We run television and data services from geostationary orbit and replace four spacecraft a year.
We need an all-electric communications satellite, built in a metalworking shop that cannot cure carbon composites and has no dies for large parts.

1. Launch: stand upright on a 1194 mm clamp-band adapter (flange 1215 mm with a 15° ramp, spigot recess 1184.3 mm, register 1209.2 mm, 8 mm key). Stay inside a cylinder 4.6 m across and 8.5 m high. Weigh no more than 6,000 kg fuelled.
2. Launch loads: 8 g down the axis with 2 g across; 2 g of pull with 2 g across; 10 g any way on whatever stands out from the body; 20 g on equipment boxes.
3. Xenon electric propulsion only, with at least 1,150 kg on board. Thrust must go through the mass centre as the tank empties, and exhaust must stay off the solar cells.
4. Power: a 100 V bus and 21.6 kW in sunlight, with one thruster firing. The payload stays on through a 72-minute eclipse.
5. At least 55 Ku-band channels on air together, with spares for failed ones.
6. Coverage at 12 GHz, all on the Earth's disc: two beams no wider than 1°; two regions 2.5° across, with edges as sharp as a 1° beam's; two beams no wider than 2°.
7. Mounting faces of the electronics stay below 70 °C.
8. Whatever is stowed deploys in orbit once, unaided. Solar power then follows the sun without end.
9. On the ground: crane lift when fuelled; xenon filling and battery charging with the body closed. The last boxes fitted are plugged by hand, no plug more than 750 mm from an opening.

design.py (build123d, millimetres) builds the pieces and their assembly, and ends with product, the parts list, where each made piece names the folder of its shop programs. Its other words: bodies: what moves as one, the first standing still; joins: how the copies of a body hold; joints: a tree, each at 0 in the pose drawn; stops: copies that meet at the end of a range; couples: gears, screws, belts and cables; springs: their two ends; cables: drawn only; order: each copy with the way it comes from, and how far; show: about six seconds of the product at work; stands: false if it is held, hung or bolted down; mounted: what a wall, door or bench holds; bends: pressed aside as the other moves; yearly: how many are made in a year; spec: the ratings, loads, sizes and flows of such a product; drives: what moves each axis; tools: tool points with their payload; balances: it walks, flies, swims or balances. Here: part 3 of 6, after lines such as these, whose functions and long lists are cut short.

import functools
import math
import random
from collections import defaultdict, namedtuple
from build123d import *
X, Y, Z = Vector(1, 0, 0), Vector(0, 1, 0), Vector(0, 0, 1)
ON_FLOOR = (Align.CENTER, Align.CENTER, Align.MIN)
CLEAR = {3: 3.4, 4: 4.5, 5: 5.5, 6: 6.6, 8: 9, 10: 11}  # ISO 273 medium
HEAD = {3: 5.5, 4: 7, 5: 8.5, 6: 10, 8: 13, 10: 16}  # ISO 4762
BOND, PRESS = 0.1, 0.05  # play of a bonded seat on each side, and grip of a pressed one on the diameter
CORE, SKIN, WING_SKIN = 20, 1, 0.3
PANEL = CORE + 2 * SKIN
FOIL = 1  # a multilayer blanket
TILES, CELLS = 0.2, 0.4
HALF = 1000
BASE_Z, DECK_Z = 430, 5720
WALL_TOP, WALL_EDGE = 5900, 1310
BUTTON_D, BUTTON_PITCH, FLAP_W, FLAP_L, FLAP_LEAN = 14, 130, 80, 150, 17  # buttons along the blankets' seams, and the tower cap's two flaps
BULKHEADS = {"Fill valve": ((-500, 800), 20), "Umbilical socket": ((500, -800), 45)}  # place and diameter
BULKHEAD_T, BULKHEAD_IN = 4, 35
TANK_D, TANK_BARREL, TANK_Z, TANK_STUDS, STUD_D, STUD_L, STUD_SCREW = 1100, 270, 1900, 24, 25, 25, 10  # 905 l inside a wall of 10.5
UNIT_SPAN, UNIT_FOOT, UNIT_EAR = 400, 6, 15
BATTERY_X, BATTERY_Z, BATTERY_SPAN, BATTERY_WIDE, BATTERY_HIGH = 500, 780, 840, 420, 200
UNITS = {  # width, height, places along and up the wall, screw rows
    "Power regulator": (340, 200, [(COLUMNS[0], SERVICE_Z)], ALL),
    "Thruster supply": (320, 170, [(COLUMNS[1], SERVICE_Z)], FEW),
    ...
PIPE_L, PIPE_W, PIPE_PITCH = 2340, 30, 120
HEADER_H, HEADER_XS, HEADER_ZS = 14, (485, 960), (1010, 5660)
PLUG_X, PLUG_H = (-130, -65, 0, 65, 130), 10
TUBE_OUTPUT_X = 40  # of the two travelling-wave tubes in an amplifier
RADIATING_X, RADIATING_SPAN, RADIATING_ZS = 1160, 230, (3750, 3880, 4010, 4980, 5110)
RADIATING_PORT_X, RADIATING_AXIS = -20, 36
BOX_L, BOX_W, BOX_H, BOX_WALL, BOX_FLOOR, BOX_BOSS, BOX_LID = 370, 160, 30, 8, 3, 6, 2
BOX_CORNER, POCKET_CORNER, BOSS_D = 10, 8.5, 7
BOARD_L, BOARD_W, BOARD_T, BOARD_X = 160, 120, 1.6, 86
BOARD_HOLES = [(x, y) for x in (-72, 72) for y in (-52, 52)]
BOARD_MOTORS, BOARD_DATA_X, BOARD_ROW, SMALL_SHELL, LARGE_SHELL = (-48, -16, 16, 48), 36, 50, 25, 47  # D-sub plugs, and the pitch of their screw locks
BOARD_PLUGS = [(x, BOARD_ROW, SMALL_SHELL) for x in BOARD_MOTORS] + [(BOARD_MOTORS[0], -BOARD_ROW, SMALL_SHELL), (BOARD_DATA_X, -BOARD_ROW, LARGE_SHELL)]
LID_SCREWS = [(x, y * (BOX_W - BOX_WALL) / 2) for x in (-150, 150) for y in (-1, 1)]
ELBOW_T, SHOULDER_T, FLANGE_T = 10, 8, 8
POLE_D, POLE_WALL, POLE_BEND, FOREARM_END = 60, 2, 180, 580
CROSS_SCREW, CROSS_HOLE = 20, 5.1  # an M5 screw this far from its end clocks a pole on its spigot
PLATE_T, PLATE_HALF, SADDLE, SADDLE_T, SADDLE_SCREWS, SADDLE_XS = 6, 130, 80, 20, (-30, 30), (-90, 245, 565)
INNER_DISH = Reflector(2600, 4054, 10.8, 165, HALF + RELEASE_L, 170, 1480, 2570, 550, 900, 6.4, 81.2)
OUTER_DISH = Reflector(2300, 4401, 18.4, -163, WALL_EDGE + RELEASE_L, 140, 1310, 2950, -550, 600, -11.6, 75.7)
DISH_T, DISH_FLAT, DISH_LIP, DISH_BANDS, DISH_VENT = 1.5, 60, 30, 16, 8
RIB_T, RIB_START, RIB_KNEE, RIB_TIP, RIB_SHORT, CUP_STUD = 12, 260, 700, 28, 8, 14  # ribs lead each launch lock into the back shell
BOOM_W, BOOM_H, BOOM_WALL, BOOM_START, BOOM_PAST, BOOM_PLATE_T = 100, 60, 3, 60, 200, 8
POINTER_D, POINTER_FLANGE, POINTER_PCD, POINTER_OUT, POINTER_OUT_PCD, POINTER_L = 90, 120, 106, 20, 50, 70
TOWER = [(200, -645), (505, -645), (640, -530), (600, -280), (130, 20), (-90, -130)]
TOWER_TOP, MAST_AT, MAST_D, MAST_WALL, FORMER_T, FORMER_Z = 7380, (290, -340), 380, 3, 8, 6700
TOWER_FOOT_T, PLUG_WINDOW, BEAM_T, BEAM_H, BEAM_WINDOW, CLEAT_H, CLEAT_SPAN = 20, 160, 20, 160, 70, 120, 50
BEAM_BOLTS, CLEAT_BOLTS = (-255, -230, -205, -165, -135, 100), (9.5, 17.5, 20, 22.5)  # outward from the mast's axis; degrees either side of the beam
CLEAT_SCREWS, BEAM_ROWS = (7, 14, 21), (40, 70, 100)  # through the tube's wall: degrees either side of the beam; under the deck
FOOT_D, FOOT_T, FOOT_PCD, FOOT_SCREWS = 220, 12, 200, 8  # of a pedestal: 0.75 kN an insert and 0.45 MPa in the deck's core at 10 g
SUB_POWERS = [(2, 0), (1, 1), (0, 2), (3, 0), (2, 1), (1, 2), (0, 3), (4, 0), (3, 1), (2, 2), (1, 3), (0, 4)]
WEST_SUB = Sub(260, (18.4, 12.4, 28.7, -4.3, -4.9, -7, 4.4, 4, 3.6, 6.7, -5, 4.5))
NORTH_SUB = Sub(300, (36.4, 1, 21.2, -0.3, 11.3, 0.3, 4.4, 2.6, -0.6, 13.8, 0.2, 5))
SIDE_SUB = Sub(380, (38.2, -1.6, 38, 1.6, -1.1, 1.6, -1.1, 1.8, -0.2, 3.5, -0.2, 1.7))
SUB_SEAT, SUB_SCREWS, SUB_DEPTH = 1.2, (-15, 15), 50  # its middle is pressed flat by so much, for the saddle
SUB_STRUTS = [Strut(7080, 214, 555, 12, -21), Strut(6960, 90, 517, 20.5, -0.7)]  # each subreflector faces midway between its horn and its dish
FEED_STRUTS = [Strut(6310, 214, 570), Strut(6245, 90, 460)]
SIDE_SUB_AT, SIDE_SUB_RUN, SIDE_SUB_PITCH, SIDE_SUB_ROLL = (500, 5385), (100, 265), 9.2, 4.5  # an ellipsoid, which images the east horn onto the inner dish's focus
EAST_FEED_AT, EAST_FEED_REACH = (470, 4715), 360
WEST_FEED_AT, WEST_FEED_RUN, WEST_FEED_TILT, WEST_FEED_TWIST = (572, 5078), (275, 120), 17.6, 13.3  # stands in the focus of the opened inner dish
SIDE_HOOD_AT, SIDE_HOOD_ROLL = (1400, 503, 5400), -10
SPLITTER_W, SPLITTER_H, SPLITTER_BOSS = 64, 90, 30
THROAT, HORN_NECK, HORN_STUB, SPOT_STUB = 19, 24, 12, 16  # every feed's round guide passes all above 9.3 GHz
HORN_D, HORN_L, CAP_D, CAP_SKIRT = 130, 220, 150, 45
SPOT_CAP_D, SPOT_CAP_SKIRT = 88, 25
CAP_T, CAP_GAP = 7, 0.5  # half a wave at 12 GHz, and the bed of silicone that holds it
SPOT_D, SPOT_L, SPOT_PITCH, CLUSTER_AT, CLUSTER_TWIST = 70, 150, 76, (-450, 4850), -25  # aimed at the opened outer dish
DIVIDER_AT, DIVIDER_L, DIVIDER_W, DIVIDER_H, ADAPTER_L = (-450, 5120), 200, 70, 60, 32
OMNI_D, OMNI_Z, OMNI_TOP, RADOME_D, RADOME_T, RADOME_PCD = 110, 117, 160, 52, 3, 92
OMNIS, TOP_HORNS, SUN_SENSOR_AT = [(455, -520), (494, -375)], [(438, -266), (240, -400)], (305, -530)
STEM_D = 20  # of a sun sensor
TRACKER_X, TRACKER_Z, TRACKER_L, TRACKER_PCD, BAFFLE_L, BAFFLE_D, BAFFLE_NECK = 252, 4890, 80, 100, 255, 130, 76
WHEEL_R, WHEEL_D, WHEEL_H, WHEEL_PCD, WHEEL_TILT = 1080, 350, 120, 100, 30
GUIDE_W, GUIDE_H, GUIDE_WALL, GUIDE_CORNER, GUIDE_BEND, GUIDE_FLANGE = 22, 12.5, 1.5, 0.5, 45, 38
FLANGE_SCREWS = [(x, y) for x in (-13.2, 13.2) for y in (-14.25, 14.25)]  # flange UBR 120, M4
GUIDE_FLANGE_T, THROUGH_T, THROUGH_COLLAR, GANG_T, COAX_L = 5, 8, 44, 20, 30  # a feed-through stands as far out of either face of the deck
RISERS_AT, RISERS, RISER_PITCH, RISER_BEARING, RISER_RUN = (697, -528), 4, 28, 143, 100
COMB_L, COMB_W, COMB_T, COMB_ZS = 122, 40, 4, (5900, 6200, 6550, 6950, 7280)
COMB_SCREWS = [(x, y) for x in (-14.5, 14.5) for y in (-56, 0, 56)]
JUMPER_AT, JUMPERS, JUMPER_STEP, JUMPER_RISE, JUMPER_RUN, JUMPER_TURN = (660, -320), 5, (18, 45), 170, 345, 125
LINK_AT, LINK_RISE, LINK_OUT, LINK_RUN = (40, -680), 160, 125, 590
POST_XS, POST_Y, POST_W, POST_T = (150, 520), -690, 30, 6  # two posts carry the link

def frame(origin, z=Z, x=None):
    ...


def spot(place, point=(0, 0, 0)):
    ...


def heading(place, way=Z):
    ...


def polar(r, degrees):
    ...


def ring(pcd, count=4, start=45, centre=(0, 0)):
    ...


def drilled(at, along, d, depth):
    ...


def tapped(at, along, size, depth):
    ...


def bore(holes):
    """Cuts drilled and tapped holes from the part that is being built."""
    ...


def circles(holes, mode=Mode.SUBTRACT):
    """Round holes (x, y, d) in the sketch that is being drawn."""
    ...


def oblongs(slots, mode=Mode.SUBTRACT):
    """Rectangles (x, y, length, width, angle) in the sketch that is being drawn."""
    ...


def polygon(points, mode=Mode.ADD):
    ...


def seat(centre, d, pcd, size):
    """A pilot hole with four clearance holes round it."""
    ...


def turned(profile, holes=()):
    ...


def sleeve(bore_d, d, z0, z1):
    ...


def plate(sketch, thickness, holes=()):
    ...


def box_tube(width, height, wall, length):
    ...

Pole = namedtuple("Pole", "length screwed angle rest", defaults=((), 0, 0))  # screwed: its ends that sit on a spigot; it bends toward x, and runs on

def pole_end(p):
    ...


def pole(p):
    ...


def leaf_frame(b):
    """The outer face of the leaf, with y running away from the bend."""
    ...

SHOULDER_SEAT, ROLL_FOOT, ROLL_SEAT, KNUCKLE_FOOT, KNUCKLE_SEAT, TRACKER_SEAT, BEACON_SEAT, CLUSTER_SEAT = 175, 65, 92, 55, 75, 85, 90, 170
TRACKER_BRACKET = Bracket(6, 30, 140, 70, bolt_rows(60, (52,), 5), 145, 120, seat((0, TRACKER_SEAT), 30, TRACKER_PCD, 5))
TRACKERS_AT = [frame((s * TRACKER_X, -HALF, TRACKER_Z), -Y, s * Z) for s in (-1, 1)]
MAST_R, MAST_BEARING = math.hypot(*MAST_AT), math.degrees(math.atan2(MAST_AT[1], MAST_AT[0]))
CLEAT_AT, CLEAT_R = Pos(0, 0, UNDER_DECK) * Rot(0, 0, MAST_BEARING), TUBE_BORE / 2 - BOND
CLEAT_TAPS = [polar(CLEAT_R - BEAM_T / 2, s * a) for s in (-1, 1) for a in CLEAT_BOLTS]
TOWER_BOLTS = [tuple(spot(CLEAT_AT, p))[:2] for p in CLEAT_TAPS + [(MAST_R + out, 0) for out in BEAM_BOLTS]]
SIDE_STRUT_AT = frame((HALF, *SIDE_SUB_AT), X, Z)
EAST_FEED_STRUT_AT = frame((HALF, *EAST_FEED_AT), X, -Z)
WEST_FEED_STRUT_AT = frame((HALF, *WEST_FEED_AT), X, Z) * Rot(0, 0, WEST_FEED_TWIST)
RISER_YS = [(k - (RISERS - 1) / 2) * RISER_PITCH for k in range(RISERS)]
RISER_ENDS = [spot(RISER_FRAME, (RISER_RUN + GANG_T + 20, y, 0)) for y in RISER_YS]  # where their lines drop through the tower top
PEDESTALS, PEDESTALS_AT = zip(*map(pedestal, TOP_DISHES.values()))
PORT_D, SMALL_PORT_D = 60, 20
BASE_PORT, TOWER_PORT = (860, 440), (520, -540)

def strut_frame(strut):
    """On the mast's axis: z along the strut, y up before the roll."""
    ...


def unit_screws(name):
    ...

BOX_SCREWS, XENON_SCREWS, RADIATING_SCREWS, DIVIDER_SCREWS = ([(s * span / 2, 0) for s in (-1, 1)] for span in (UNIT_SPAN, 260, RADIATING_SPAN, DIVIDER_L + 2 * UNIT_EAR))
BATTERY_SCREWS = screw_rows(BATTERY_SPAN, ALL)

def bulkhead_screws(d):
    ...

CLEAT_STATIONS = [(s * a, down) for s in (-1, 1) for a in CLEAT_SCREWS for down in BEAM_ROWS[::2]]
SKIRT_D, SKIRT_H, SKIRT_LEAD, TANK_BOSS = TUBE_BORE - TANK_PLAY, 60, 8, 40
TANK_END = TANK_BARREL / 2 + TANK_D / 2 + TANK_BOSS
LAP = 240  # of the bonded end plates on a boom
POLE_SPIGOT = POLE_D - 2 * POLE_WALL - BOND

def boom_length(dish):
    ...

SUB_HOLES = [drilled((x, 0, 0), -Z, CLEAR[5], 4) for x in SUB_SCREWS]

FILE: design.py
def sub_point(sub, x, y, gap=0):
    """On a subreflector's face, or at a gap behind it."""

    def height(u, v):
        return sum(term * (2 * u / sub.d) ** i * (2 * v / sub.d) ** j for term, (i, j) in zip(sub.terms, SUB_POWERS)) - SUB_SEAT

    normal = Vector(height(x - 0.5, y) - height(x + 0.5, y), height(x, y - 0.5) - height(x, y + 0.5), 1).normalized()
    return Vector(x, y, height(x, y)) - normal * gap


def sub_room(sub, gap=0):
    """All that lies before a subreflector's face, or before its back."""
    stations = [(sub.d + 60) * k / 12 for k in range(-6, 7)]
    surface = Face.make_surface_from_array_of_points([[sub_point(sub, x, y, gap) for x in stations] for y in stations], tol=0.005)
    with BuildPart() as part:
        extrude(surface, amount=sub.d, dir=Z)
        split(bisect_by=Plane.XY.offset(-gap))
    return part.part


def subreflector(sub):
    back, face = sub_room(sub, DISH_T), sub_room(sub)
    with BuildPart() as part:
        Cylinder(sub.d / 2, sub.d)
        add(back, mode=Mode.INTERSECT)
        add(face, mode=Mode.SUBTRACT)
        bore(SUB_HOLES)
    return part.part


def make_west_subreflector():
    return subreflector(WEST_SUB)


def make_north_subreflector():
    return subreflector(NORTH_SUB)


def make_side_subreflector():
    return subreflector(SIDE_SUB)


def make_inner_boom():
    return box_tube(BOOM_H, BOOM_W, BOOM_WALL, boom_length(INNER_DISH))


def make_outer_boom():
    return box_tube(BOOM_H, BOOM_W, BOOM_WALL, boom_length(OUTER_DISH))


def make_boom_plate():
    with BuildPart() as part:
        with BuildSketch():
            Circle(BOOM_W / 2)
            Rectangle(BOOM_START + LAP, BOOM_W, align=(Align.MIN, Align.CENTER))
            circles(seat((0, 0), 20.3, POINTER_OUT_PCD, 5))
        extrude(amount=BOOM_PLATE_T)
    return part.part


POINTER_CASE_HOLES = [tapped((x, y, -POINTER_OUT), -Z, 5, 10) for x, y in ring(POINTER_PCD)]
POINTER_OUTPUT_HOLES = [tapped((x, y, 0), -Z, 5, 11) for x, y in ring(POINTER_OUT_PCD)]


def make_pointer_case():
    """Geared stepper of the reflector joints; z = 0 is its output face."""
    face, rear = -POINTER_OUT, -POINTER_OUT - POINTER_L
    profile = [(35.2, face + 4), (POINTER_D / 2, face + 4, 1), (POINTER_D / 2, face), (POINTER_FLANGE / 2, face), (POINTER_FLANGE / 2, face - 10), (POINTER_D / 2, face - 10), (POINTER_D / 2, rear + 25), (32, rear + 25), (32, rear, 2), (0, rear), (0, face - 20), (35.2, face - 20)]
    return turned(profile, POINTER_CASE_HOLES)


def make_pointer_output():
    return turned([(0, 3), (10, 3, 0.5), (10, 0), (35, 0, 0.5), (35, -POINTER_OUT - 19.8), (0, -POINTER_OUT - 19.8)], POINTER_OUTPUT_HOLES)


PEDESTAL_FOOT = [(15, 0, 0.5), (FOOT_D / 2, 0, 0.5), (FOOT_D / 2, FOOT_T, 0.5), (POLE_SPIGOT / 2, FOOT_T), (POLE_SPIGOT / 2, FOOT_T + 2 * CROSS_SCREW, 1), (15, FOOT_T + 2 * CROSS_SCREW)]
PEDESTAL_FOOT_HOLES = [drilled((*p, FOOT_T), -Z, CLEAR[6], FOOT_T + 4) for p in ring(FOOT_PCD, FOOT_SCREWS)] + [tapped((0, -POLE_SPIGOT / 2, FOOT_T + CROSS_SCREW), Y, 5, 16)]


def make_pedestal_foot():
    return turned(PEDESTAL_FOOT, PEDESTAL_FOOT_HOLES)


def make_west_pedestal():
    return pole(PEDESTALS[0])


def make_north_pedestal():
    return pole(PEDESTALS[1])


# ---------------------------------------------------------------- tower, feeds and waveguides

MAST_L = TOWER_TOP - FORMER_T - DECK_Z
FORMER_HOLES = [(0, 0, MAST_D + 2 * BOND), (TOWER_PORT[0] - MAST_AT[0], TOWER_PORT[1] - MAST_AT[1], PORT_D)]
STRUT_BACK = MAST_D / 2 + 30  # a strut passes through both walls of the mast
MAST_PORT = (330, 7290)  # bearing and height, for the lines to the top horns
MAST_HOLES = [drilled(spot(place, (0, 0, s * STRUT_BACK)) - Vector(*MAST_AT, DECK_Z), -s * heading(place), POLE_D + 2 * BOND, 70) for place in map(strut_frame, SUB_STRUTS + FEED_STRUTS) for s in (-1, 1)]
MAST_HOLES += [drilled((*polar(MAST_D / 2, MAST_PORT[0]), MAST_PORT[1] - DECK_Z), (*polar(-1, MAST_PORT[0]), 0), 16, 12)]
SIDE_STRUT = Pole(SIDE_SUB_RUN[0], (0,), SIDE_SUB_PITCH, SIDE_SUB_RUN[1])
EAST_FEED_STRUT, WEST_FEED_STRUT = Pole(EAST_FEED_REACH, (0, 1)), Pole(WEST_FEED_RUN[0], (0, 1), WEST_FEED_TILT, WEST_FEED_RUN[1])


def tower_pole(strut):
    """It is bonded into the mast while a jig holds its far end in place."""
    return Pole(STRUT_BACK + strut.reach + SADDLE_T) if strut in SUB_STRUTS else Pole(STRUT_BACK + strut.reach, (1,))


def make_mast():
    return turned(sleeve(MAST_D - 2 * MAST_WALL, MAST_D, 0, MAST_L), MAST_HOLES)


def former(holes, thickness=FORMER_T):
    with BuildPart() as part:
        with BuildSketch():
            polygon([(x - MAST_AT[0], y - MAST_AT[1]) for x, y in TOWER])
            offset(amount=-BOND, kind=Kind.INTERSECTION)
            circles(holes)
        extrude(amount=thickness)
    return part.part


def tower_bolts(in_mast):
    """Those inside the mast, or those round it, from its axis."""
    return [(x - MAST_AT[0], y - MAST_AT[1], CLEAR[8]) for x, y in TOWER_BOLTS if (math.dist((x, y), MAST_AT) < MAST_D / 2) == in_mast]


def make_tower_foot():
    return former(FORMER_HOLES + tower_bolts(False), TOWER_FOOT_T)


def make_mast_plug():
    with BuildPart() as part:
        with BuildSketch():
            Circle(MAST_D / 2 - MAST_WALL - BOND)
            circles([(0, 0, PLUG_WINDOW), *tower_bolts(True)])
        extrude(amount=TOWER_FOOT_T)
    return part.part

CLEAT_HOLES = [tapped(p, -Z, 8, 20) for p in CLEAT_TAPS] + [tapped((*polar(CLEAT_R, a), -down), (*polar(-1, a), 0), 8, BEAM_T + 3) for a, down in CLEAT_STATIONS]
CLEAT_HOLES += [drilled((CLEAT_R, 0, -down), -X, CLEAR[8], BEAM_T + 4) for down in BEAM_ROWS]
BEAM_ENDS = (-CLEAT_R, CLEAT_R - BEAM_T - BOND)  # shims take up the rolled tube's errors
BEAM_HOLES = [tapped((MAST_R + out, 0, BEAM_T / 2), -Y, 8, 20) for out in BEAM_BOLTS]
BEAM_HOLES += [tapped((x, -down, BEAM_T / 2), way, 8, 16) for x, way in zip(BEAM_ENDS, (X, -X)) for down in BEAM_ROWS]


def make_tower_cleat():
    """Lies in the central tube's bore, under the deck, with the beam's end at its middle."""
    with BuildPart() as part:
        with BuildSketch(Plane.XZ.rotated((0, 0, -CLEAT_SPAN / 2))):
            polygon(sleeve(2 * (CLEAT_R - BEAM_T), 2 * CLEAT_R, -CLEAT_H, 0))
        revolve(axis=Axis.Z, revolution_arc=CLEAT_SPAN)
        bore(CLEAT_HOLES)
    return part.part


def tower_beam_face():
    with BuildSketch() as face:
        polygon([(BEAM_ENDS[0], 0), (BEAM_ENDS[0], -CLEAT_H), (0, -BEAM_H), (MAST_R, -BEAM_H), (BEAM_ENDS[1], -CLEAT_H), (BEAM_ENDS[1], 0)])
        circles([(x, -BEAM_H / 2 + 5, BEAM_WINDOW) for x in range(-440, 461, 150)])
    return face.sketch


def make_tower_beam():
    return plate(tower_beam_face(), BEAM_T, BEAM_HOLES)


def make_tower_former():
    return former(FORMER_HOLES)


def make_tower_top():
    holes = [(*p, HORN_NECK + 2 * BOND) for p in (*OMNIS, *TOP_HORNS)] + [(*SUN_SENSOR_AT, STEM_D + 2 * BOND)] + [(p.X, p.Y, 10) for p in RISER_ENDS]
    return former([(x - MAST_AT[0], y - MAST_AT[1], d) for x, y, d in holes])


def make_west_sub_strut():
    return pole(tower_pole(SUB_STRUTS[0]))


def make_north_sub_strut():
    return pole(tower_pole(SUB_STRUTS[1]))


def make_west_feed_strut():
    return pole(tower_pole(FEED_STRUTS[0]))


def make_north_feed_strut():
    return pole(tower_pole(FEED_STRUTS[1]))


def make_side_strut():
    return pole(SIDE_STRUT)


def make_east_side_feed_strut():
    return pole(EAST_FEED_STRUT)


def make_west_side_feed_strut():
    return pole(WEST_FEED_STRUT)


PORT_W, PORT_H, PORT_CORNER, PORT_ZS, SPLITTER_DEEP = 19, 9.5, 3.2, (-45, -65), 76  # WR75, with the cutter's corners
PORTS_AT = [frame(way * SPLITTER_W / 2 + Z * z, way, Z) for way, z in zip((X, Y), PORT_ZS)]
SPLITTER_HOLES = [tapped(spot(place, p), heading(place, -Z), 4, 9) for place in PORTS_AT for p in FLANGE_SCREWS]
SPLITTER_HOLES += [tapped((-SPLITTER_W / 2 - CROSS_SCREW, -POLE_SPIGOT / 2, -SPLITTER_H / 2), Y, 5, 12)]


def make_splitter():
    """Polarisation splitter: two rectangular ports join a round guide. The horn stands on z = 0, and the spigot goes into the strut."""
    with BuildPart() as part:
        Box(SPLITTER_W, SPLITTER_W, SPLITTER_H, align=(Align.CENTER, Align.CENTER, Align.MAX))
        with Locations(frame((-SPLITTER_W / 2, 0, -SPLITTER_H / 2), -X)):
            Cylinder(POLE_SPIGOT / 2, SPLITTER_BOSS, align=ON_FLOOR)
        chamfer(part.edges().sort_by(Axis.X)[0], 1)
        bore([drilled((0, 0, 0), -Z, THROAT, SPLITTER_DEEP), drilled((0, 0, 0), -Z, HORN_NECK + BOND, HORN_STUB), *SPLITTER_HOLES])
        for place in PORTS_AT:
            with BuildSketch(Plane(place)):
                RectangleRounded(PORT_W, PORT_H, PORT_CORNER)
            extrude(amount=THROAT / 4 - SPLITTER_W / 2, mode=Mode.SUBTRACT)
    return part.part


def neck(stub):
    return [(THROAT / 2, -stub), (HORN_NECK / 2, -stub, 0.5), (HORN_NECK / 2, 0)]


FEED_HORN = [*neck(HORN_STUB), (30, 0), (HORN_D / 2 - 10, 90), (HORN_D / 2, HORN_L - 12), (HORN_D / 2, HORN_L, 0.5), (HORN_D / 2 - 3, HORN_L), (20.5, 60), (20, 60), (20, 40), (THROAT / 2, 40)]
SPOT_HORN = [*neck(SPOT_STUB), (16, 0), (SPOT_D / 2, SPOT_L - 12), (SPOT_D / 2, SPOT_L), (SPOT_D / 2 - 2, SPOT_L), (13, 50), (12.5, 50), (12.5, 35), (THROAT / 2, 35)]
HORN_CAP, SPOT_CAP = ([(0, 0), (horn / 2 + CAP_GAP, 0), (horn / 2 + CAP_GAP, -skirt, 0.5), (d / 2 - 5, -skirt), (d / 2, CAP_T, 3), (0, CAP_T)]
                      for horn, d, skirt in ((HORN_D, CAP_D, CAP_SKIRT), (SPOT_D, SPOT_CAP_D, SPOT_CAP_SKIRT)))
OMNI = [*neck(SPOT_STUB), (18, 0), (18, OMNI_Z - 6), (OMNI_D / 2, OMNI_Z - 6), (OMNI_D / 2, OMNI_Z), (RADOME_D / 2 - RADOME_T, OMNI_Z), (RADOME_D / 2 - RADOME_T, OMNI_Z + 4, 0.5),
        (HORN_NECK / 2, OMNI_Z + 4), (HORN_NECK / 2, OMNI_TOP - 15), (THROAT / 2, OMNI_TOP - 15)]
OMNI_HOLES = [tapped((*p, OMNI_Z), -Z, 3, 8) for p in ring(RADOME_PCD, 8)]
RADOME = [(0, OMNI_TOP - CAP_T), (RADOME_D / 2 - RADOME_T + BOND, OMNI_TOP - CAP_T), (RADOME_D / 2 - RADOME_T + BOND, OMNI_Z, 0.5), (OMNI_D / 2, OMNI_Z), (OMNI_D / 2, OMNI_Z + RADOME_T, 1),
          (RADOME_D / 2 + 1, OMNI_Z + RADOME_T), (RADOME_D / 2, OMNI_TOP, 4), (0, OMNI_TOP)]
RADOME_HOLES = [drilled((*p, OMNI_Z), Z, CLEAR[3], RADOME_T + 2) for p in ring(RADOME_PCD, 8)]
BAFFLE = [(BAFFLE_NECK / 2 - 3, 0, 0.5), (BAFFLE_NECK / 2, 0), (BAFFLE_NECK / 2, 50), (BAFFLE_D / 2 - 8, 90), (BAFFLE_D / 2, BAFFLE_L - 30), (BAFFLE_D / 2, BAFFLE_L, 0.5), (BAFFLE_D / 2 - 3, BAFFLE_L), (BAFFLE_D / 2 - 11, 92), (BAFFLE_NECK / 2 - 3, 52)]
BAFFLE_RIM = [(BAFFLE_D / 2 - 3, 0), (BAFFLE_D / 2 + BOND, 0), (BAFFLE_D / 2 + BOND, -30, 0.5), (BAFFLE_D / 2 + 9, -30, 2), (BAFFLE_D / 2 + 9, 5, 2), (BAFFLE_D / 2 - 3, 5)]


def make_feed_horn():  # its corrugations are left out
    return turned(FEED_HORN)


def make_spot_horn():
    return turned(SPOT_HORN)


def make_horn_cap():
    return turned(HORN_CAP)


def make_spot_cap():
    return turned(SPOT_CAP)


def make_command_antenna():
    """An open round guide over a ground disc: its beam is some 130 degrees wide."""
    return turned(OMNI, OMNI_HOLES)


def make_radome():
    return turned(RADOME, RADOME_HOLES)


def horn_adapter(tail):
    """Goes over a horn's neck, whose end lies on z = 0."""
    socket = (HORN_NECK + BOND) / 2
    return turned([(0, -20), (THROAT / 2, -20), (THROAT / 2, 0), (socket, 0), (socket, 8, 0.5), (15, 8), (15, -24), (tail / 2, -24), (tail / 2, -ADAPTER_L), (0, -ADAPTER_L)])


def make_horn_launcher():
    return horn_adapter(11)


def make_horn_transition():
    return horn_adapter(26)


def make_baffle():
    return turned(BAFFLE)


def make_baffle_rim():
    return turned(BAFFLE_RIM)


RISER_RISE = TOWER_TOP + COMB_W / 2 - DECK_Z - GANG_T
RISER_PATH = [(0, 0, 0), (0, 0, RISER_RISE), (RISER_RUN, 0, RISER_RISE)]
JUMPER_PATH = [(0, 0, 0), (0, 0, JUMPER_RISE), (JUMPER_RUN, 0, JUMPER_RISE), (JUMPER_RUN, JUMPER_TURN, JUMPER_RISE), (JUMPER_RUN, JUMPER_TURN, 0)]
LINK_PATH = [(0, 0, 0), (0, 0, LINK_RISE), (LINK_OUT, 0, LINK_RISE), (LINK_OUT, LINK_RUN, LINK_RISE), (0, LINK_RUN, LINK_RISE), (0, LINK_RUN, 0)]


def waveguide(path):
    with BuildPart() as part:
        with BuildLine() as line:
            FilletPolyline(*path, radius=GUIDE_BEND)
        with BuildSketch():
            RectangleRounded(GUIDE_W, GUIDE_H, GUIDE_CORNER)
            Rectangle(GUIDE_W - 2 * GUIDE_WALL, GUIDE_H - 2 * GUIDE_WALL, mode=Mode.SUBTRACT)
        sweep(path=line.line)
    return part.part


def make_riser_waveguide():
    return waveguide(RISER_PATH)


def make_jumper_waveguide():
    return waveguide(JUMPER_PATH)


def make_link_waveguide():
    return waveguide(LINK_PATH)


def make_waveguide_flange():
    """Lies flush with a guide's mouth."""
    with BuildPart() as part:
        with BuildSketch():
            RectangleRounded(GUIDE_FLANGE, GUIDE_FLANGE, 3)
            Rectangle(GUIDE_W + 2 * BOND, GUIDE_H + 2 * BOND, mode=Mode.SUBTRACT)
            circles([(*p, CLEAR[4] - 0.3) for p in FLANGE_SCREWS])
        extrude(amount=GUIDE_FLANGE_T)
    return part.part


def make_waveguide_comb():
    """Spaces the risers, and is their common flange at both ends."""
    with BuildPart() as part:
        with BuildSketch():
            RectangleRounded(COMB_W, COMB_L, 4)
            oblongs([(0, y, GUIDE_W + 2 * BOND, GUIDE_H + 2 * BOND, 0) for y in RISER_YS])
            circles([(*p, CLEAR[4] - 0.3) for p in COMB_SCREWS])
        extrude(amount=COMB_T)
    return part.part


THROUGH_HOLES = [tapped((*p, z), way, 4, 9) for z, way in ((THROUGH_T, -Z), (-PANEL - THROUGH_T, Z)) for p in FLANGE_SCREWS]
GANG_HOLES = [tapped((*p, 0), -Z, 4, 10) for p in COMB_SCREWS]


def make_feed_through():
    """Its collar lies on the deck, and both its ends are tapped faces for a UBR 120 flange."""
    with BuildPart() as part:
        with BuildSketch():
            RectangleRounded(THROUGH_COLLAR, THROUGH_COLLAR, 3)
        extrude(amount=THROUGH_T)
        with BuildSketch():
            RectangleRounded(GUIDE_FLANGE, GUIDE_FLANGE, 3)
        extrude(amount=-PANEL - THROUGH_T)
        Box(PORT_W, PORT_H, 4 * PANEL, mode=Mode.SUBTRACT)
        bore(THROUGH_HOLES)
    return part.part


def make_coax_adapter():
    """A UBR 120 flange on z = 0, and a coaxial socket at its other end."""
    with BuildPart() as part:
        with BuildSketch():
            RectangleRounded(GUIDE_FLANGE, GUIDE_FLANGE, 3)
            circles([(*p, CLEAR[4] - 0.3) for p in FLANGE_SCREWS])
        extrude(amount=GUIDE_FLANGE_T)
        Box(GUIDE_W, GUIDE_H, COAX_L - 8, align=ON_FLOOR)
        Cylinder(3.2, COAX_L, align=ON_FLOOR)
        Box(PORT_W, PORT_H, COAX_L - 12, align=ON_FLOOR, mode=Mode.SUBTRACT)
    return part.part


def make_link_post():
    """Its tang is bonded through the deck, and the link lies in its fork."""
    half, out, low = POST_W / 2, POST_Y - LINK_AT[1] + LINK_OUT, THROUGH_T + LINK_RISE - GUIDE_W / 2 - BOND
    arm, prong = low - half, GUIDE_H / 2 + 8
    with BuildPart() as part:
        with BuildSketch():
            polygon([(-half, -PANEL), (half, -PANEL), (half, arm - POST_W), (half + POST_W, arm), (out + prong, arm), (out + prong, low + GUIDE_W + 4),
                     (out - prong, low + GUIDE_W + 4), (out - prong, low + 4), (0, low + 4), (-half, arm)])
            with Locations((out, low)):
                Rectangle(GUIDE_H + 2 * BOND, 2 * GUIDE_W, align=(Align.CENTER, Align.MIN), mode=Mode.SUBTRACT)
        extrude(amount=POST_T)
    return part.part


def make_riser_adapter():
    """Four WR75 ports on z = 0, each closed at the back."""
    with BuildPart() as part:
        with BuildSketch():
            Rectangle(COMB_W, COMB_L)
        extrude(amount=-GANG_T)
        with BuildSketch():
            oblongs([(0, y, PORT_W, PORT_H, 0) for y in RISER_YS], Mode.ADD)
        extrude(amount=5 - GANG_T, mode=Mode.SUBTRACT)
        bore(GANG_HOLES)
    return part.part


# ---------------------------------------------------------------- shaped blankets
# The black and white ones let the beams through. Each lies on the z = 0 plane of its frame.
# shape: rings of corners, or corners that it is stretched over; open: the ways in which it has no end; taut: faces without creases.

Blanket = namedtuple("Blanket", "place shape open taut holes crease", defaults=([], [], [], 16))
CREASE_PITCH, CREASE_DEPTH = 150, 1.6


def level(points, z):
    return [(x, y, z) for x, y in points]


def tower_face(k):
    a, b = Vector(TOWER[k]), Vector(TOWER[(k + 1) % len(TOWER)])
    along = (b - a).normalized()
    return frame(a + Z * DECK_Z + along.cross(Z) * FOIL, along.cross(Z), along)


def on_face(k, corners):
    return [spot(tower_face(k), (u, z - DECK_Z, 0)) for u, z in corners]


def under_saddle(place):
    """The frame of a dish that hangs under the saddle at place."""
    return place * frame((0, -SADDLE / 2 - DISH_T, SADDLE_T / 2), -Y, X)


def around(place, rim, depth, crown):
    """Corners round a subreflector, its saddle and its strut's end."""
    return [spot(place, (*polar(r, a + turn), z)) for r, z, turn in ((rim, depth + 8, 0), (0.85 * rim, depth - 0.5 * crown, 11), (0.45 * rim, depth - crown, 0)) for a in range(0, 360, 24 if r > 0.5 * rim else 60)]


def tower_sub(strut):
    return under_saddle(strut_frame(strut) * Pos(0, 0, strut.reach))


def splitter_on(pole_at, p):
    """The frame of the horn at a pole's end; it looks away from the side that the pole bends to."""
    return pole_at * pole_end(p) * frame((-SPLITTER_H / 2, 0, SPLITTER_W / 2), -X, Z)


def tower_pole_at(strut):
    return strut_frame(strut) * Pos(0, 0, -STRUT_BACK) * Rot(0, 0, -90)


def tower_horn(strut):
    return splitter_on(tower_pole_at(strut), tower_pole(strut))


def tracker_seat(place):
    return place * leaf_frame(TRACKER_BRACKET) * Pos(0, TRACKER_SEAT, TRACKER_BRACKET.t)


ON_FLANGE, ON_FOOT = Pos(0, 0, FLANGE_T), Pos(0, 0, FOOT_T)
SIDE_FEEDS = {"east": (EAST_FEED_STRUT_AT, EAST_FEED_STRUT), "west": (WEST_FEED_STRUT_AT, WEST_FEED_STRUT)}
SIDE_SUB_SADDLE = SIDE_STRUT_AT * ON_FLANGE * pole_end(SIDE_STRUT) * Pos(0, 0, -SADDLE_T) * Rot(0, 0, SIDE_SUB_ROLL - 90)
ON_DECK, ON_END, ON_TOP = DECK_Z + FOIL, HALF + FOIL, Pos(*MAST_AT, TOWER_TOP)
SHROUD_HEM = [(ON_END, -960), (1420, -955), (1580, -490), (1680, -110), (1900, 190), (1560, 300), (ON_END, 330)]
SHROUD_Z, APRON_Z, TENT_DROP = 4700, 4170, 50


def horn_hole(strut):
    return drilled(spot(tower_horn(strut), (0, 0, 260)), -Z, HORN_D, 300)


def tower_cover():
    holes = [drilled(spot(strut_frame(strut), (0, 0, 330)), -heading(strut_frame(strut)), POLE_D + (34 if strut in FEED_STRUTS else 10), 150) for strut in SUB_STRUTS + FEED_STRUTS]
    return Blanket(Pos(*MAST_AT, ON_DECK), [level(TOWER, ON_DECK), level(TOWER, TOWER_TOP)], [Z], [heading(tower_face(k)) for k in (3, 5)], holes, 14)


def west_hood():
    crown = [(-150, -110, 7360), (-130, -330, 7370), (-130, -560, 7350)]
    return Blanket(tower_face(5), on_face(5, [(8, 7376), (584, 7376), (584, 7020), (120, 6960)]) + around(tower_sub(SUB_STRUTS[0]), 262, SUB_DEPTH + 10, 185) + crown, crease=12)


def north_hood():
    crown = [(230, 100, 7300), (360, 135, 7300), (530, 95, 7290), (640, 60, 7270), (600, -140, 7150), (500, -60, 6960), (420, 190, 7000)]
    return Blanket(tower_face(3), on_face(3, [(8, 7376), (550, 7376), (550, 6860), (8, 6860)]) + around(tower_sub(SUB_STRUTS[1]), 180, SUB_DEPTH, 160) + crown, crease=10)


def west_fairing():
    tip = [(-300, -730, 6355), (-305, -720, 6195), (-195, -785, 6355), (-215, -780, 6205), (-305, -600, 6355), (-310, -600, 6195), (-150, -700, 6020), (-85, -640, 5830), (-20, -505, 6680)]
    return Blanket(tower_face(5), on_face(5, [(250, 5740), (584, 5740), (584, 6750), (250, 6750)]) + tip, holes=[horn_hole(FEED_STRUTS[0])], crease=12)


def north_fairing():
    tip = [(590, -70, 5800), (580, -130, 6250), (370, 200, 6170), (370, 225, 6310), (215, 215, 6170), (215, 235, 6310)]
    return Blanket(tower_face(3), on_face(3, [(8, 5740), (300, 5740), (500, 6220), (500, 6480), (8, 6600)]) + tip, holes=[horn_hole(FEED_STRUTS[1])], crease=8)


def tower_cap():
    hem = [(215, -636), (490, -636), (528, -490), (585, -300), (400, -195), (115, -450)]
    brim = [(185, -605), (270, -685), (515, -670), (595, -290), (560, -245), (410, -170)]
    holes = [drilled((x, y, TOWER_TOP + 120), -Z, 60, 115) for x, y in (*OMNIS, *TOP_HORNS, SUN_SENSOR_AT)]
    return Blanket(ON_TOP, level(hem, TOWER_TOP) + level(brim, 7420) + level([(290, -580), (470, -600), (520, -320), (250, -430)], 7452), holes=holes, crease=10)


def tower_crown():
    return Blanket(ON_TOP, level([(95, -430), (255, -290), (215, -50), (130, 10), (-80, -130)], TOWER_TOP) + [(-20, -240, 7490), (120, -120, 7470), (200, -150, 7440)], crease=8)


def sensor_shade():
    return Blanket(ON_TOP, level([(260, -170), (330, -170), (330, -120), (260, -80)], TOWER_TOP) + level([(330, -130), (405, -130), (400, -95), (325, -90)], 7540), crease=0)


def south_quilt():
    return Blanket(Pos(0, -850, ON_DECK), level([(-975, -975), (975, -975), (975, -740), (-975, -740)], ON_DECK) + level([(-800, -950), (-700, -830), (-100, -950), (900, -940), (900, -860)], 5835), crease=24)


def east_quilt():
    ridge = [(1040, -720, 5785), (1030, 900, 5780), (1000, -680, 5815), (990, 860, 5805), (850, -300, 5800), (860, 600, 5800)]
    return Blanket(Pos(880, 0, ON_DECK), level([(775, -730), (HALF, -730), (HALF, 975), (775, 975)], ON_DECK) + ridge, crease=24)


def tent(k, hem):
    top = spot(PEDESTALS_AT[k] * ON_FOOT * pole_end(PEDESTALS[k]))
    return Blanket(Pos(top.X, top.Y, ON_DECK), level(hem, ON_DECK) + level(ring(260, 8, centre=(top.X, top.Y)), top.Z - TENT_DROP), [Z], crease=26)


def west_tent():
    return tent(0, [(-975, -725), (-170, -725), (-170, 900), (-975, 900)])


def north_tent():
    return tent(1, [(-155, 260), (760, 260), (760, 975), (-155, 975)])


def feed_shroud():
    rings = [
        level(SHROUD_HEM, SHROUD_Z),
        level([(ON_END, -870), (1450, -865), (1575, -495), (1620, -80), (1850, 215), (1545, 260), (ON_END, 310)], 4920),
        level([(ON_END, -870), (1450, -860), (1570, -500), (1590, -50), (1825, 225), (1540, 240), (ON_END, 300)], 5020),
        level([(ON_END, -870), (1390, -860), (1520, -520), (1570, -130), (1540, -20), (1400, 60), (ON_END, 130)], 5110),
        level([(ON_END, -870), (1230, -860), (1490, -590), (1600, -200), (1470, -50), (1250, 50), (ON_END, 100)], 5350),
        level([(ON_END, -870), (1050, -860), (1080, -600), (1110, -300), (1090, -100), (1050, 40), (ON_END, 80)], 5660),
    ]
    return Blanket(frame((ON_END, 0, SHROUD_Z), X, Y), rings, [-Z], crease=18)


def apron():
    rings = [level([(ON_END, -960), (1490, -900), (1700, -530), (1780, -100), (1900, 360), (1560, 400), (ON_END, 400)], APRON_Z), level(SHROUD_HEM, SHROUD_Z)]
    return Blanket(frame((ON_END, 0, SHROUD_Z), X, Y), rings, [Z, -Z], crease=12)


def side_hood():
    hem = [(ON_END, y, z) for y, z in ((140, 5310), (140, 5520), (880, 5520), (890, 5230))]
    return Blanket(frame((ON_END, *SIDE_SUB_AT), X, Y), hem + around(Pos(SIDE_HOOD_AT) * Rot(SIDE_HOOD_ROLL, 0, 0) * frame((0, 0, 0), -Z, Y), 385, 70, 195), crease=12)


def corner_quilt():
    return Blanket(Pos(), level([(-200, -180), (200, -180), (200, 180), (-200, 180)], 0) + level([(-150, -120), (150, -120), (150, 120), (-150, 120)], 25), crease=14)


def tracker_blanket():
    y = -HALF - TILES
    hem = [(x, y, TRACKER_Z + z) for x, z in ((-450, 140), (-380, -130), (470, -130), (490, 140))]
    crown = [spot(tracker_seat(place), (u, v, TRACKER_L + 22)) for place in TRACKERS_AT for u in (-70, 70) for v in (-68, 68)]
    holes = [drilled(spot(tracker_seat(place), (0, 0, TRACKER_L + 60)), -heading(tracker_seat(place)), BAFFLE_NECK + 10, 60) for place in TRACKERS_AT]
    return Blanket(frame((0, y, TRACKER_Z), -Y, X), hem + crown, holes=holes, crease=12)


def shoulder_blanket():
    y = -HALF - TILES
    hem = [(x, y, z) for x, z in ((1215, 445), (1480, 445), (1480, 800), (1215, 900))]
    return Blanket(frame((1350, y, 600), -Y, X), hem + [(x, y - 50, z) for x, z in ((1250, 500), (1450, 480), (1450, 720), (1260, 800))], crease=14)


def tank_blanket(gores=24, gap=2):
    """Over one end of the tank, from its skirt to its boss; z = 0 is the skirt's face."""
    step, barrel = 360 / gores, (TANK_BARREL - SKIRT_H) / 2
    slack = 1 / math.cos(math.radians(step / 2))
    dome = [(r, barrel + z) for r, z in (polar((TANK_D / 2 + gap) * slack, step * (k + 0.5)) for k in range(gores // 4))]
    meridian = [(dome[0][0], 0), *dome, (TANK_BOSS + 4 * gap, TANK_END - SKIRT_H / 2)]
    return Blanket(Pos(), [level(ring(2 * r * slack, gores), z) for r, z in meridian], [Z], crease=0)


def boom_frame(dish):
    """At the centre of the dish's rim plane: z outward, x from the pivot toward the centre."""
    return frame((dish.rim_x, 0, dish.z), X, (0, -dish.pivot_y, dish.z - dish.pivot_z))


def reflector_blanket():
    place, rim, back = boom_frame(OUTER_DISH) * Pos(0, 0, DISH_T), OUTER_DISH.d / 2 - 4, OUTER_DISH.back + BOOM_H
    bearings = (*range(-160, 41, 20), 66, *range(80, 161, 20))  # a corner lies over each rib
    hem = [p for z in (0, RIB_TIP + 12) for p in level([polar(rim, a) for a in bearings] + [(-rim, -330), (-rim, 330)], z)]
    backing = level([(-rim, -560), (-rim, 760), (-500, -750), (-800, 900), (560, -640), (560, 720)], back + 8)
    return Blanket(place, [spot(place, p) for p in hem + backing + level([(-rim, -560), (-rim, 700)], 130)], [heading(place, -X)], crease=20)


@functools.cache
def facets(maker):
    """A blanket's pad in its own frame: corners, the triangles of the cloth, each corner's step outward, and the ways in which it is open."""
    blanket = maker()
    inward = blanket.place.inverse()
    if isinstance(blanket.shape[0], list):
        rings = [[spot(inward, p) for p in corners] for corners in blanket.shape]
        hubs = [(r[0] + r[-1]) / 2 if abs(r[0].Z - r[1].Z) > FOIL else sum(r, Vector()) / len(r) for r in (rings[0], rings[-1])]
        sides = [(a, b, c, d) for low, high in zip(rings, rings[1:]) for a, b, c, d in zip(low, low[1:] + low[:1], high[1:] + high[:1], high)]
        triangles = [t for a, b, c, d in sides for t in ((a, b, c), (a, c, d))]
        triangles += [(hub, *pair[::way]) for hub, r, way in zip(hubs, (rings[0], rings[-1]), (-1, 1)) for pair in zip(r, r[1:] + r[:1])]
    else:
        points, corners = ConvexPolyhedron([spot(inward, p) for p in blanket.shape], mode=Mode.PRIVATE).tessellate(1)
        triangles = [[points[k] for k in t] for t in corners]
    index = {}
    triangles = [tuple(index.setdefault(tuple(round(v, 3) + 0 for v in p), len(index)) for p in t) for t in triangles]
    points = [Vector(p) for p in index]

    def normal(t):
        return (points[t[1]] - points[t[0]]).cross(points[t[2]] - points[t[0]])

    ways = [-Z] + [heading(inward, way) for way in blanket.open]
    limits = [max(p.dot(way) for p in points) for way in ways]

    def ends(k):
        return [way for way, limit in zip(ways, limits) if points[k].dot(way) > limit - 0.01]

    def is_cloth(t):
        return not any(all(way in ends(k) for k in t) for way in ways)

    cloth = [t for t in triangles if is_cloth(t)]
    while blanket.crease:  # halve the longest edge until the creases have their pitch
        length, a, b = max((round((points[a] - points[b]).length, 2), a, b) for t in cloth for a, b in zip(t, t[1:] + t[:1]))
        if length < CREASE_PITCH + math.sqrt(len(cloth)) * 4:
            break
        points.append((points[a] + points[b]) / 2)
        cloth = [half for t in cloth for half in ([tuple(len(points) - 1 if k == old else k for k in t) for old in (a, b)] if a in t and b in t else [t])]

    def outward():
        """For each corner, the step that moves the facets round it out by about 1."""
        fans, steps = defaultdict(list), {}
        for t in cloth:
            for k in t:
                fans[k].append(normal(t).normalized())
        for k, fan in fans.items():
            fan = [n - sum((way * n.dot(way) for way in ends(k)), Vector()) for n in fan]
            step = sum(fan, Vector()).normalized()
            for round_ in range(3, 30):  # lean toward the facet that gains least
                step = (step + min(fan, key=step.dot).normalized() / round_).normalized()
            least, most = (pick(map(step.dot, fan)) for pick in (min, max))
            steps[k] = step * min(2 / (least + most), 1.35 / max(n.length for n in fan))
        return steps

    taut = {k for t in cloth for way in blanket.taut if normal(t).normalized().dot(heading(inward, way)) > 0.999 for k in t}
    chance, room = random.Random(len(points)), defaultdict(lambda: CREASE_DEPTH * blanket.crease)
    for t in cloth:
        height = normal(t).length / max((points[a] - points[b]).length for a, b in zip(t, t[1:] + t[:1]))
        for k in t:
            room[k] = min(room[k], 0.3 * height)
    for k, step in outward().items():
        if k not in taut and not ends(k):
            points[k] += step * room[k] * chance.random()
    return points, cloth, outward(), ways


def hem_edges(cloth):
    edges = {(a, b) for t in cloth for a, b in zip(t, t[1:] + t[:1])}
    return sorted((a, b) for a, b in edges if (b, a) not in edges)


def polyhedron(faces):
    return Solid(Shell([Face(Wire.make_polygon(corners)) for corners in faces]))


def blanket_holes(maker):
    inward = maker().place.inverse()
    return [hole._replace(at=spot(inward, hole.at), along=heading(inward, hole.along)) for hole in maker().holes]


def blanket(maker):
    inner, cloth, steps, _ = facets(maker)
    outer = {k: inner[k] + step * FOIL for k, step in steps.items()}
    faces = [[outer[k] for k in t] for t in cloth] + [[inner[k] for k in t[::-1]] for t in cloth]
    faces += [corners for a, b in hem_edges(cloth) for corners in ([inner[a], inner[b], outer[b]], [inner[a], outer[b], outer[a]])]
    shell, holes = polyhedron(faces), blanket_holes(maker)
    with BuildPart() as part:
        add(shell, clean=False)
        bore(holes)
    return part.part


def buttons(maker, starts, way):
    """The places on a blanket's outside that lie along a way from the starts."""
    (inner, cloth, steps, _), place = facets(maker), maker().place
    outer = {k: spot(place, inner[k] + step * FOIL) for k, step in steps.items()}
    hits = defaultdict(list)
    for a, b, c in ([outer[k] for k in t] for t in cloth):
        normal = (b - a).cross(c - a).normalized()
        for n, start in enumerate(starts if normal.dot(way) < -0.1 else ()):
            hit = start + way * ((a - start).dot(normal) / way.dot(normal))
            if all((q - p).cross(hit - p).dot(normal) >= 0 for p, q in ((a, b), (b, c), (c, a))):
                hits[n].append((hit, normal))
    return [frame(*min(hits[n], key=lambda found: found[0].dot(way))) for n in sorted(hits)]


def make_blanket_button():
    return turned([(0, 0), (2, 0), (BUTTON_D / 2, 2), (BUTTON_D / 2, 3), (3, 4), (0, 4)])


def make_tower_flap():
    with BuildPart() as part:
        Box(FLAP_W, FLAP_L, FOIL, align=(Align.CENTER, Align.MAX, Align.MIN))
    return part.part


def make_tower_cover():
    return blanket(tower_cover)


def make_west_hood():
    return blanket(west_hood)


def make_north_hood():
    return blanket(north_hood)


def make_west_fairing():
    return blanket(west_fairing)


def make_north_fairing():
    return blanket(north_fairing)


def make_tower_cap():
    return blanket(tower_cap)


def make_tower_crown():
    return blanket(tower_crown)


def make_sensor_shade():
    return blanket(sensor_shade)


def make_south_quilt():
    return blanket(south_quilt)


def make_east_quilt():
    return blanket(east_quilt)


def make_west_tent():
    return blanket(west_tent)


def make_north_tent():
    return blanket(north_tent)


def make_feed_shroud():
    return blanket(feed_shroud)


def make_apron():
    return blanket(apron)


def make_side_hood():
    return blanket(side_hood)


def make_corner_quilt():
    return blanket(corner_quilt)


def make_tracker_blanket():
    return blanket(tracker_blanket)


def make_shoulder_blanket():
    return blanket(shoulder_blanket)


def make_tank_blanket():
    return blanket(tank_blanket)


def make_reflector_blanket():
    return blanket(reflector_blanket)


# ---------------------------------------------------------------- drive box, bought units and screws

BOARD_Z = BOX_FLOOR + BOX_BOSS
BOSSES = [(s * BOARD_X + x, y) for s in (-1, 1) for x, y in BOARD_HOLES]
DRIVE_FRAME_HOLES = [tapped((x, y, BOARD_Z), -Z, 3, 5.5) for x, y in BOSSES] + [tapped((x, y, BOX_H), -Z, 3, 9) for x, y in LID_SCREWS]
DRIVE_FRAME_HOLES += [drilled((s * UNIT_SPAN / 2, 0, UNIT_FOOT), -Z, CLEAR[5], UNIT_FOOT + 1) for s in (-1, 1)]


def make_drive_frame():
    with BuildPart() as part:
        with BuildSketch():
            RectangleRounded(UNIT_SPAN + 2 * UNIT_EAR, BOX_W, BOX_CORNER)
        extrude(amount=UNIT_FOOT)
        with BuildSketch():
            RectangleRounded(BOX_L, BOX_W, BOX_CORNER)
        extrude(amount=BOX_H)
        with BuildSketch(Plane.XY.offset(BOX_FLOOR)):
            RectangleRounded(BOX_L - 2 * BOX_WALL, BOX_W - 2 * BOX_WALL, POCKET_CORNER)
        extrude(amount=BOX_H, mode=Mode.SUBTRACT)
        with Locations(*BOSSES):
            Cylinder(BOSS_D / 2, BOARD_Z, align=ON_FLOOR)
        bore(DRIVE_FRAME_HOLES)
    return part.part


def make_drive_lid():
    with BuildPart() as part:
        with BuildSketch():
            RectangleRounded(BOX_L, BOX_W, BOX_CORNER)
            with GridLocations(2 * BOARD_X, 2 * BOARD_ROW, 2, 2):
                SlotOverall(136, 18, mode=Mode.SUBTRACT)
            circles([(*p, CLEAR[3]) for p in LID_SCREWS])
        extrude(amount=BOX_LID)
    return part.part


def make_driver_board():
    with BuildPart() as part:
        with BuildSketch():
            Rectangle(BOARD_L, BOARD_W)
            circles([(*p, 3.2) for p in BOARD_HOLES + [(x + s * pitch / 2, y) for x, y, pitch in BOARD_PLUGS for s in (-1, 1)]])
        extrude(amount=BOARD_T)
    return part.part


def unit_base(length, width, screws):
    with BuildSketch() as face:
        RectangleRounded(length, width, 5)
        circles([(*p, CLEAR[5]) for p in screws])
    return face.sketch


def electronics(name, slices):
    """A stack of machined frames on a foot, with a row of sockets."""
    width, height = UNITS[name][:2]
    foot, length = unit_base(UNIT_SPAN + 2 * UNIT_EAR, width, unit_screws(name)), UNIT_SPAN - 2 * UNIT_EAR
    with BuildPart() as part:
        extrude(foot, amount=UNIT_FOOT)
        Box(length - 6, width - 6, height - 3, align=ON_FLOOR)
        with GridLocations(0, width / slices, 1, slices):
            Box(length, width / slices - 3, height, align=ON_FLOOR)
        with Locations(*((x, 0, height) for x in PLUG_X)):
            Box(48, 22, PLUG_H, align=ON_FLOOR)
    return part.part


def make_power_regulator():
    return electronics("Power regulator", 7)


def make_thruster_supply():
    return electronics("Thruster supply", 3)


def make_computer():
    return electronics("Computer", 7)


def make_input_multiplexer():
    return electronics("Input multiplexer", 9)


def make_receiver():
    return electronics("Receiver", 5)


def make_channel_processor():
    return electronics("Channel processor", 11)


def make_power_distributor():
    return electronics("Power distributor", 5)


def make_heater_controller():
    return electronics("Heater controller", 7)


def make_gyro_unit():
    return electronics("Gyro unit", 1)


def make_command_transponder():
    return electronics("Command transponder", 3)


def make_heat_pipe():
    """An extrusion with a flange for each skin."""
    with BuildPart() as part:
        with BuildSketch(Plane.YZ), Locations((0, CORE / 2)):
            Rectangle(PIPE_W / 3, CORE)
            with GridLocations(0, CORE - 1.5, 1, 2):
                Rectangle(PIPE_W, 1.5)
        extrude(amount=PIPE_L / 2, both=True)
    return part.part


def make_header_pipe():
    with BuildPart() as part:
        with BuildSketch(Plane.XZ):
            Rectangle(PIPE_W, 1.5, align=(Align.CENTER, Align.MIN))
            with Locations((0, HEADER_H / 2 + 0.25)):
                Circle(HEADER_H / 2 - 0.25)
        extrude(amount=HEADER_ZS[1] - HEADER_ZS[0])
    return part.part


def bulkhead(name):
    """Screwed to the base deck from below, with a round body through its flange."""
    d = BULKHEADS[name][1]
    with BuildPart() as part:
        with BuildSketch():
            SlotOverall(d + 4 * UNIT_EAR, d + 10)
            circles([(*p, CLEAR[5]) for p in bulkhead_screws(d)])
        extrude(amount=BULKHEAD_T)
        Cylinder(d / 2, 2 * BULKHEAD_IN)
    return part.part


def make_fill_valve():
    return bulkhead("Fill valve")


def make_umbilical_socket():
    return bulkhead("Umbilical socket")


def make_feed_divider():
    foot = unit_base(DIVIDER_L + 4 * UNIT_EAR, DIVIDER_W, DIVIDER_SCREWS)
    with BuildPart() as part:
        extrude(foot, amount=UNIT_FOOT)
        Box(DIVIDER_L, DIVIDER_W, DIVIDER_H, align=ON_FLOOR)
    return part.part

def bushing(d):
    """Lines a cable port: its collar lies on the back skin, and its barb catches behind that skin."""
    barrel = d / 2 - BOND
    return turned([(d / 2 - 1.5, -1.5), (d / 2 + 3, -1.5), (d / 2 + 3, 0), (barrel, 0), (barrel, SKIN + 0.1), (d / 2 + 0.5, SKIN + 0.1), (barrel, 5), (barrel, PANEL), (d / 2 - 1.5, PANEL)])


def make_large_bushing():
    return bushing(PORT_D)


def make_small_bushing():
    return bushing(SMALL_PORT_D)


def make_dual_amplifier():
    """Two travelling-wave tubes either side of their high-voltage supply."""
    width, height = UNITS["Dual amplifier"][:2]
    foot = unit_base(UNIT_SPAN + 2 * UNIT_EAR, width, unit_screws("Dual amplifier"))
    with BuildPart() as part:
        extrude(foot, amount=UNIT_FOOT)
        Box(300, 70, height, align=ON_FLOOR)
        with Locations((0, 0, height)):
            Box(48, 22, PLUG_H, align=ON_FLOOR)
        with GridLocations(0, PIPE_PITCH, 1, 2):
            Box(340, 36, 34, align=ON_FLOOR)
            with Locations((130, 0, 30)):
                Cylinder(26, 100, rotation=(0, 90, 0))
            with Locations((TUBE_OUTPUT_X, 0, 0)):
                Box(GUIDE_H, GUIDE_W, height, align=ON_FLOOR)
    return part.part


def make_output_multiplexer():
    """Cavity filters on a waveguide manifold."""
    width, height = UNITS["Output multiplexer"][:2]
    foot = unit_base(UNIT_SPAN + 2 * UNIT_EAR, width, unit_screws("Output multiplexer"))
    with BuildPart() as part:
        extrude(foot, amount=UNIT_FOOT)
        Box(360, 30, height, align=ON_FLOOR)
        with Locations((0, 0, 28)), GridLocations(70, 0, 5, 1):
            Cylinder(24, width - 10, rotation=(90, 0, 0))
    return part.part


def make_radiating_amplifier():
    """A tube whose finned collector stands out past the wall's edge."""
    foot, axis, edge = unit_base(RADIATING_SPAN + 2 * UNIT_EAR, 60, RADIATING_SCREWS), RADIATING_AXIS, WALL_EDGE - RADIATING_X
    with BuildPart() as part:
        extrude(foot, amount=UNIT_FOOT)
        Box(RADIATING_SPAN - 2 * UNIT_EAR, 56, 60, align=ON_FLOOR)
        with Locations((RADIATING_PORT_X, 0, axis)):  # a WR75 flange on either side
            Box(GUIDE_FLANGE, 60, GUIDE_FLANGE)
        with Locations(*((0, y, axis) for y in (-18, 18))):
            Box(edge + 20, 12, 30, align=(Align.MIN, Align.CENTER, Align.CENTER))
        with BuildSketch(Plane.YZ.offset(edge + 15)):
            with Locations((0, axis)):
                Circle(26)
                with PolarLocations(30, 10):
                    Rectangle(28, 5)
        extrude(amount=150)
    return part.part


def make_battery():
    foot = unit_base(BATTERY_SPAN + 2 * UNIT_EAR, BATTERY_WIDE, BATTERY_SCREWS)
    with BuildPart() as part:
        extrude(foot, amount=UNIT_FOOT)
        Box(BATTERY_SPAN - 2 * UNIT_EAR, BATTERY_WIDE - 10, BATTERY_HIGH - 50, align=ON_FLOOR)
        with GridLocations(88, 66, 9, 6):
            Cylinder(27, BATTERY_HIGH, align=ON_FLOOR)
        Box(48, 22, BATTERY_HIGH + PLUG_H, align=ON_FLOOR)
    return part.part


XENON_H = 90


def make_xenon_regulator():
    foot = unit_base(290, 180, XENON_SCREWS)
    with BuildPart() as part:
        extrude(foot, amount=UNIT_FOOT)
        Box(220, 160, 40, align=ON_FLOOR)
        with GridLocations(70, 90, 3, 2):
            Cylinder(22, XENON_H, align=ON_FLOOR)
    return part.part


WHEEL_HOLES = [tapped((x, y, 0), Z, 5, 11) for x, y in ring(WHEEL_PCD)]
TRACKER_HOLES = [tapped((x, y, 0), Z, 5, 12) for x, y in ring(TRACKER_PCD)]


def make_wheel_case():
    rim = WHEEL_D / 2
    return turned([(0, 0), (65, 0), (65, 25), (rim, 35), (rim, 95), (40, WHEEL_H), (3, WHEEL_H), (3, WHEEL_H - 3), (40, WHEEL_H - 3), (rim - 3, 92), (rim - 3, 38), (15, 28), (15, 100), (0, 100)], WHEEL_HOLES)


def make_flywheel():
    rim = WHEEL_D / 2 - 8
    return turned([(15.1, 40), (35, 40), (35, 62), (rim - 20, 62), (rim - 20, 45), (rim, 45), (rim, 85), (rim - 20, 85), (rim - 20, 67), (35, 67), (35, 95), (15.1, 95)])


def make_star_tracker():
    with BuildPart() as part:
        with BuildSketch():
            RectangleRounded(96, 96, 10)
        extrude(amount=TRACKER_L)
        Cylinder(BAFFLE_NECK / 2 - 3 - BOND / 2, TRACKER_L + 15, align=ON_FLOOR)
        bore(TRACKER_HOLES)
    return part.part


def make_sun_sensor():
    stem = turned([(0, -8), (STEM_D / 2, -8, 0.5), (STEM_D / 2, 0), (15, 0), (15, 95), (0, 95)])
    with BuildPart() as part:
        add(stem)
        with Locations((0, 0, 90)):
            Box(100, 36, 130, align=ON_FLOOR)
    return part.part


def make_screw(size, length):  # ISO 4762
    head = turned([(0, -length), (size / 2, -length, min(0.6, 0.12 * size)), (size / 2, 0), (HEAD[size] / 2, 0), (HEAD[size] / 2, size, 0.1 * size), (0, size)])
    with BuildPart() as part:
        add(head)
        with BuildSketch(Plane.XY.offset(size)):
            RegularPolygon({3: 2.5, 4: 3, 5: 4, 6: 5, 8: 6, 10: 8}[size] / 2, 6, major_radius=False)
        extrude(amount=-0.55 * size, mode=Mode.SUBTRACT)
    return part.part


def make_countersunk_screw():  # ISO 10642 M5x16
    body = turned([(0, -16), (2.5, -16, 0.5), (2.5, -3.1), (5.6, 0), (0, 0)])
    with BuildPart() as part:
        add(body)
        with BuildSketch():
            RegularPolygon(1.5, 6, major_radius=False)
        extrude(amount=-2.2, mode=Mode.SUBTRACT)
    return part.part


# ---------------------------------------------------------------- layout: every copy, in the order in which it is fitted

PLACES, BODIES = defaultdict(list), {"body": []}
JOINS, JOINTS, STOPS, COUPLES, DRIVES, SPRINGS, CABLES, TOOLS = ([] for _ in range(8))


def numbers(vector):
    return [round(v, 4) + 0 for v in Vector(vector)]


def put(piece, place, body):
    PLACES[piece].append(place)
    copy = f"{piece}-{len(PLACES[piece])}"
    BODIES.setdefault(body, []).append(copy)
    return copy


class Bench:
    """One assembly and its steps. Ways are in the frame of the piece that is fitted."""

    def __init__(self, name, body="body"):
        self.name, self.body, self.steps = name, body, []

    def move(self, copies, way, travel):
        step = {"put": copies, "from": numbers(way), "travel": round(travel)} if self.steps else {"put": copies}
        self.steps.append(step)

    def fit(self, piece, place, way=Z, travel=60, onto=None, by="glue", body=None):
        return self.fit_all(piece, [place], way, travel, onto, by, body)[0]

    def fit_all(self, piece, places, way=Z, travel=60, onto=None, by="glue", body=None):
        copies = [put(piece, place, body or self.body) for place in places]
        self.move(copies, heading(places[0], way), travel)
        JOINS.extend([copy, onto, by] for copy in copies if onto)
        return copies

    def fit_unit(self, parts, place, way=Z, travel=60):
        """A bought unit in two parts, each (piece, body)."""
        copies = [put(piece, place, body) for piece, body in parts]
        self.move(copies, heading(place, way), travel)
        return copies

    def screw(self, size, length, place, points, z=0, body=None):
        """Screws whose heads bear at the height z of place."""
        return self.fit_all(f"Screw M{size}x{length}", [place * Pos(*p[:2], z) for p in points], Z, length + 3, body=body)

    def take(self, bench, way, travel):
        self.steps.append({"group": bench.name, "steps": bench.steps})
        self.move(["@" + bench.name], way, travel)


def flipped(place, z=0):
    """Seen from behind; x keeps its way."""
    return place * Pos(0, 0, z) * Rot(180, 0, 0)


def hinge(name, on, moves, place, way=Z, span=None, **more):
    JOINTS.append({"name": name, "type": "hinge", "on": on, "moves": moves, "at": numbers(spot(place)), "axis": numbers(heading(place, way)), **({"range": span} if span else {}), **more})
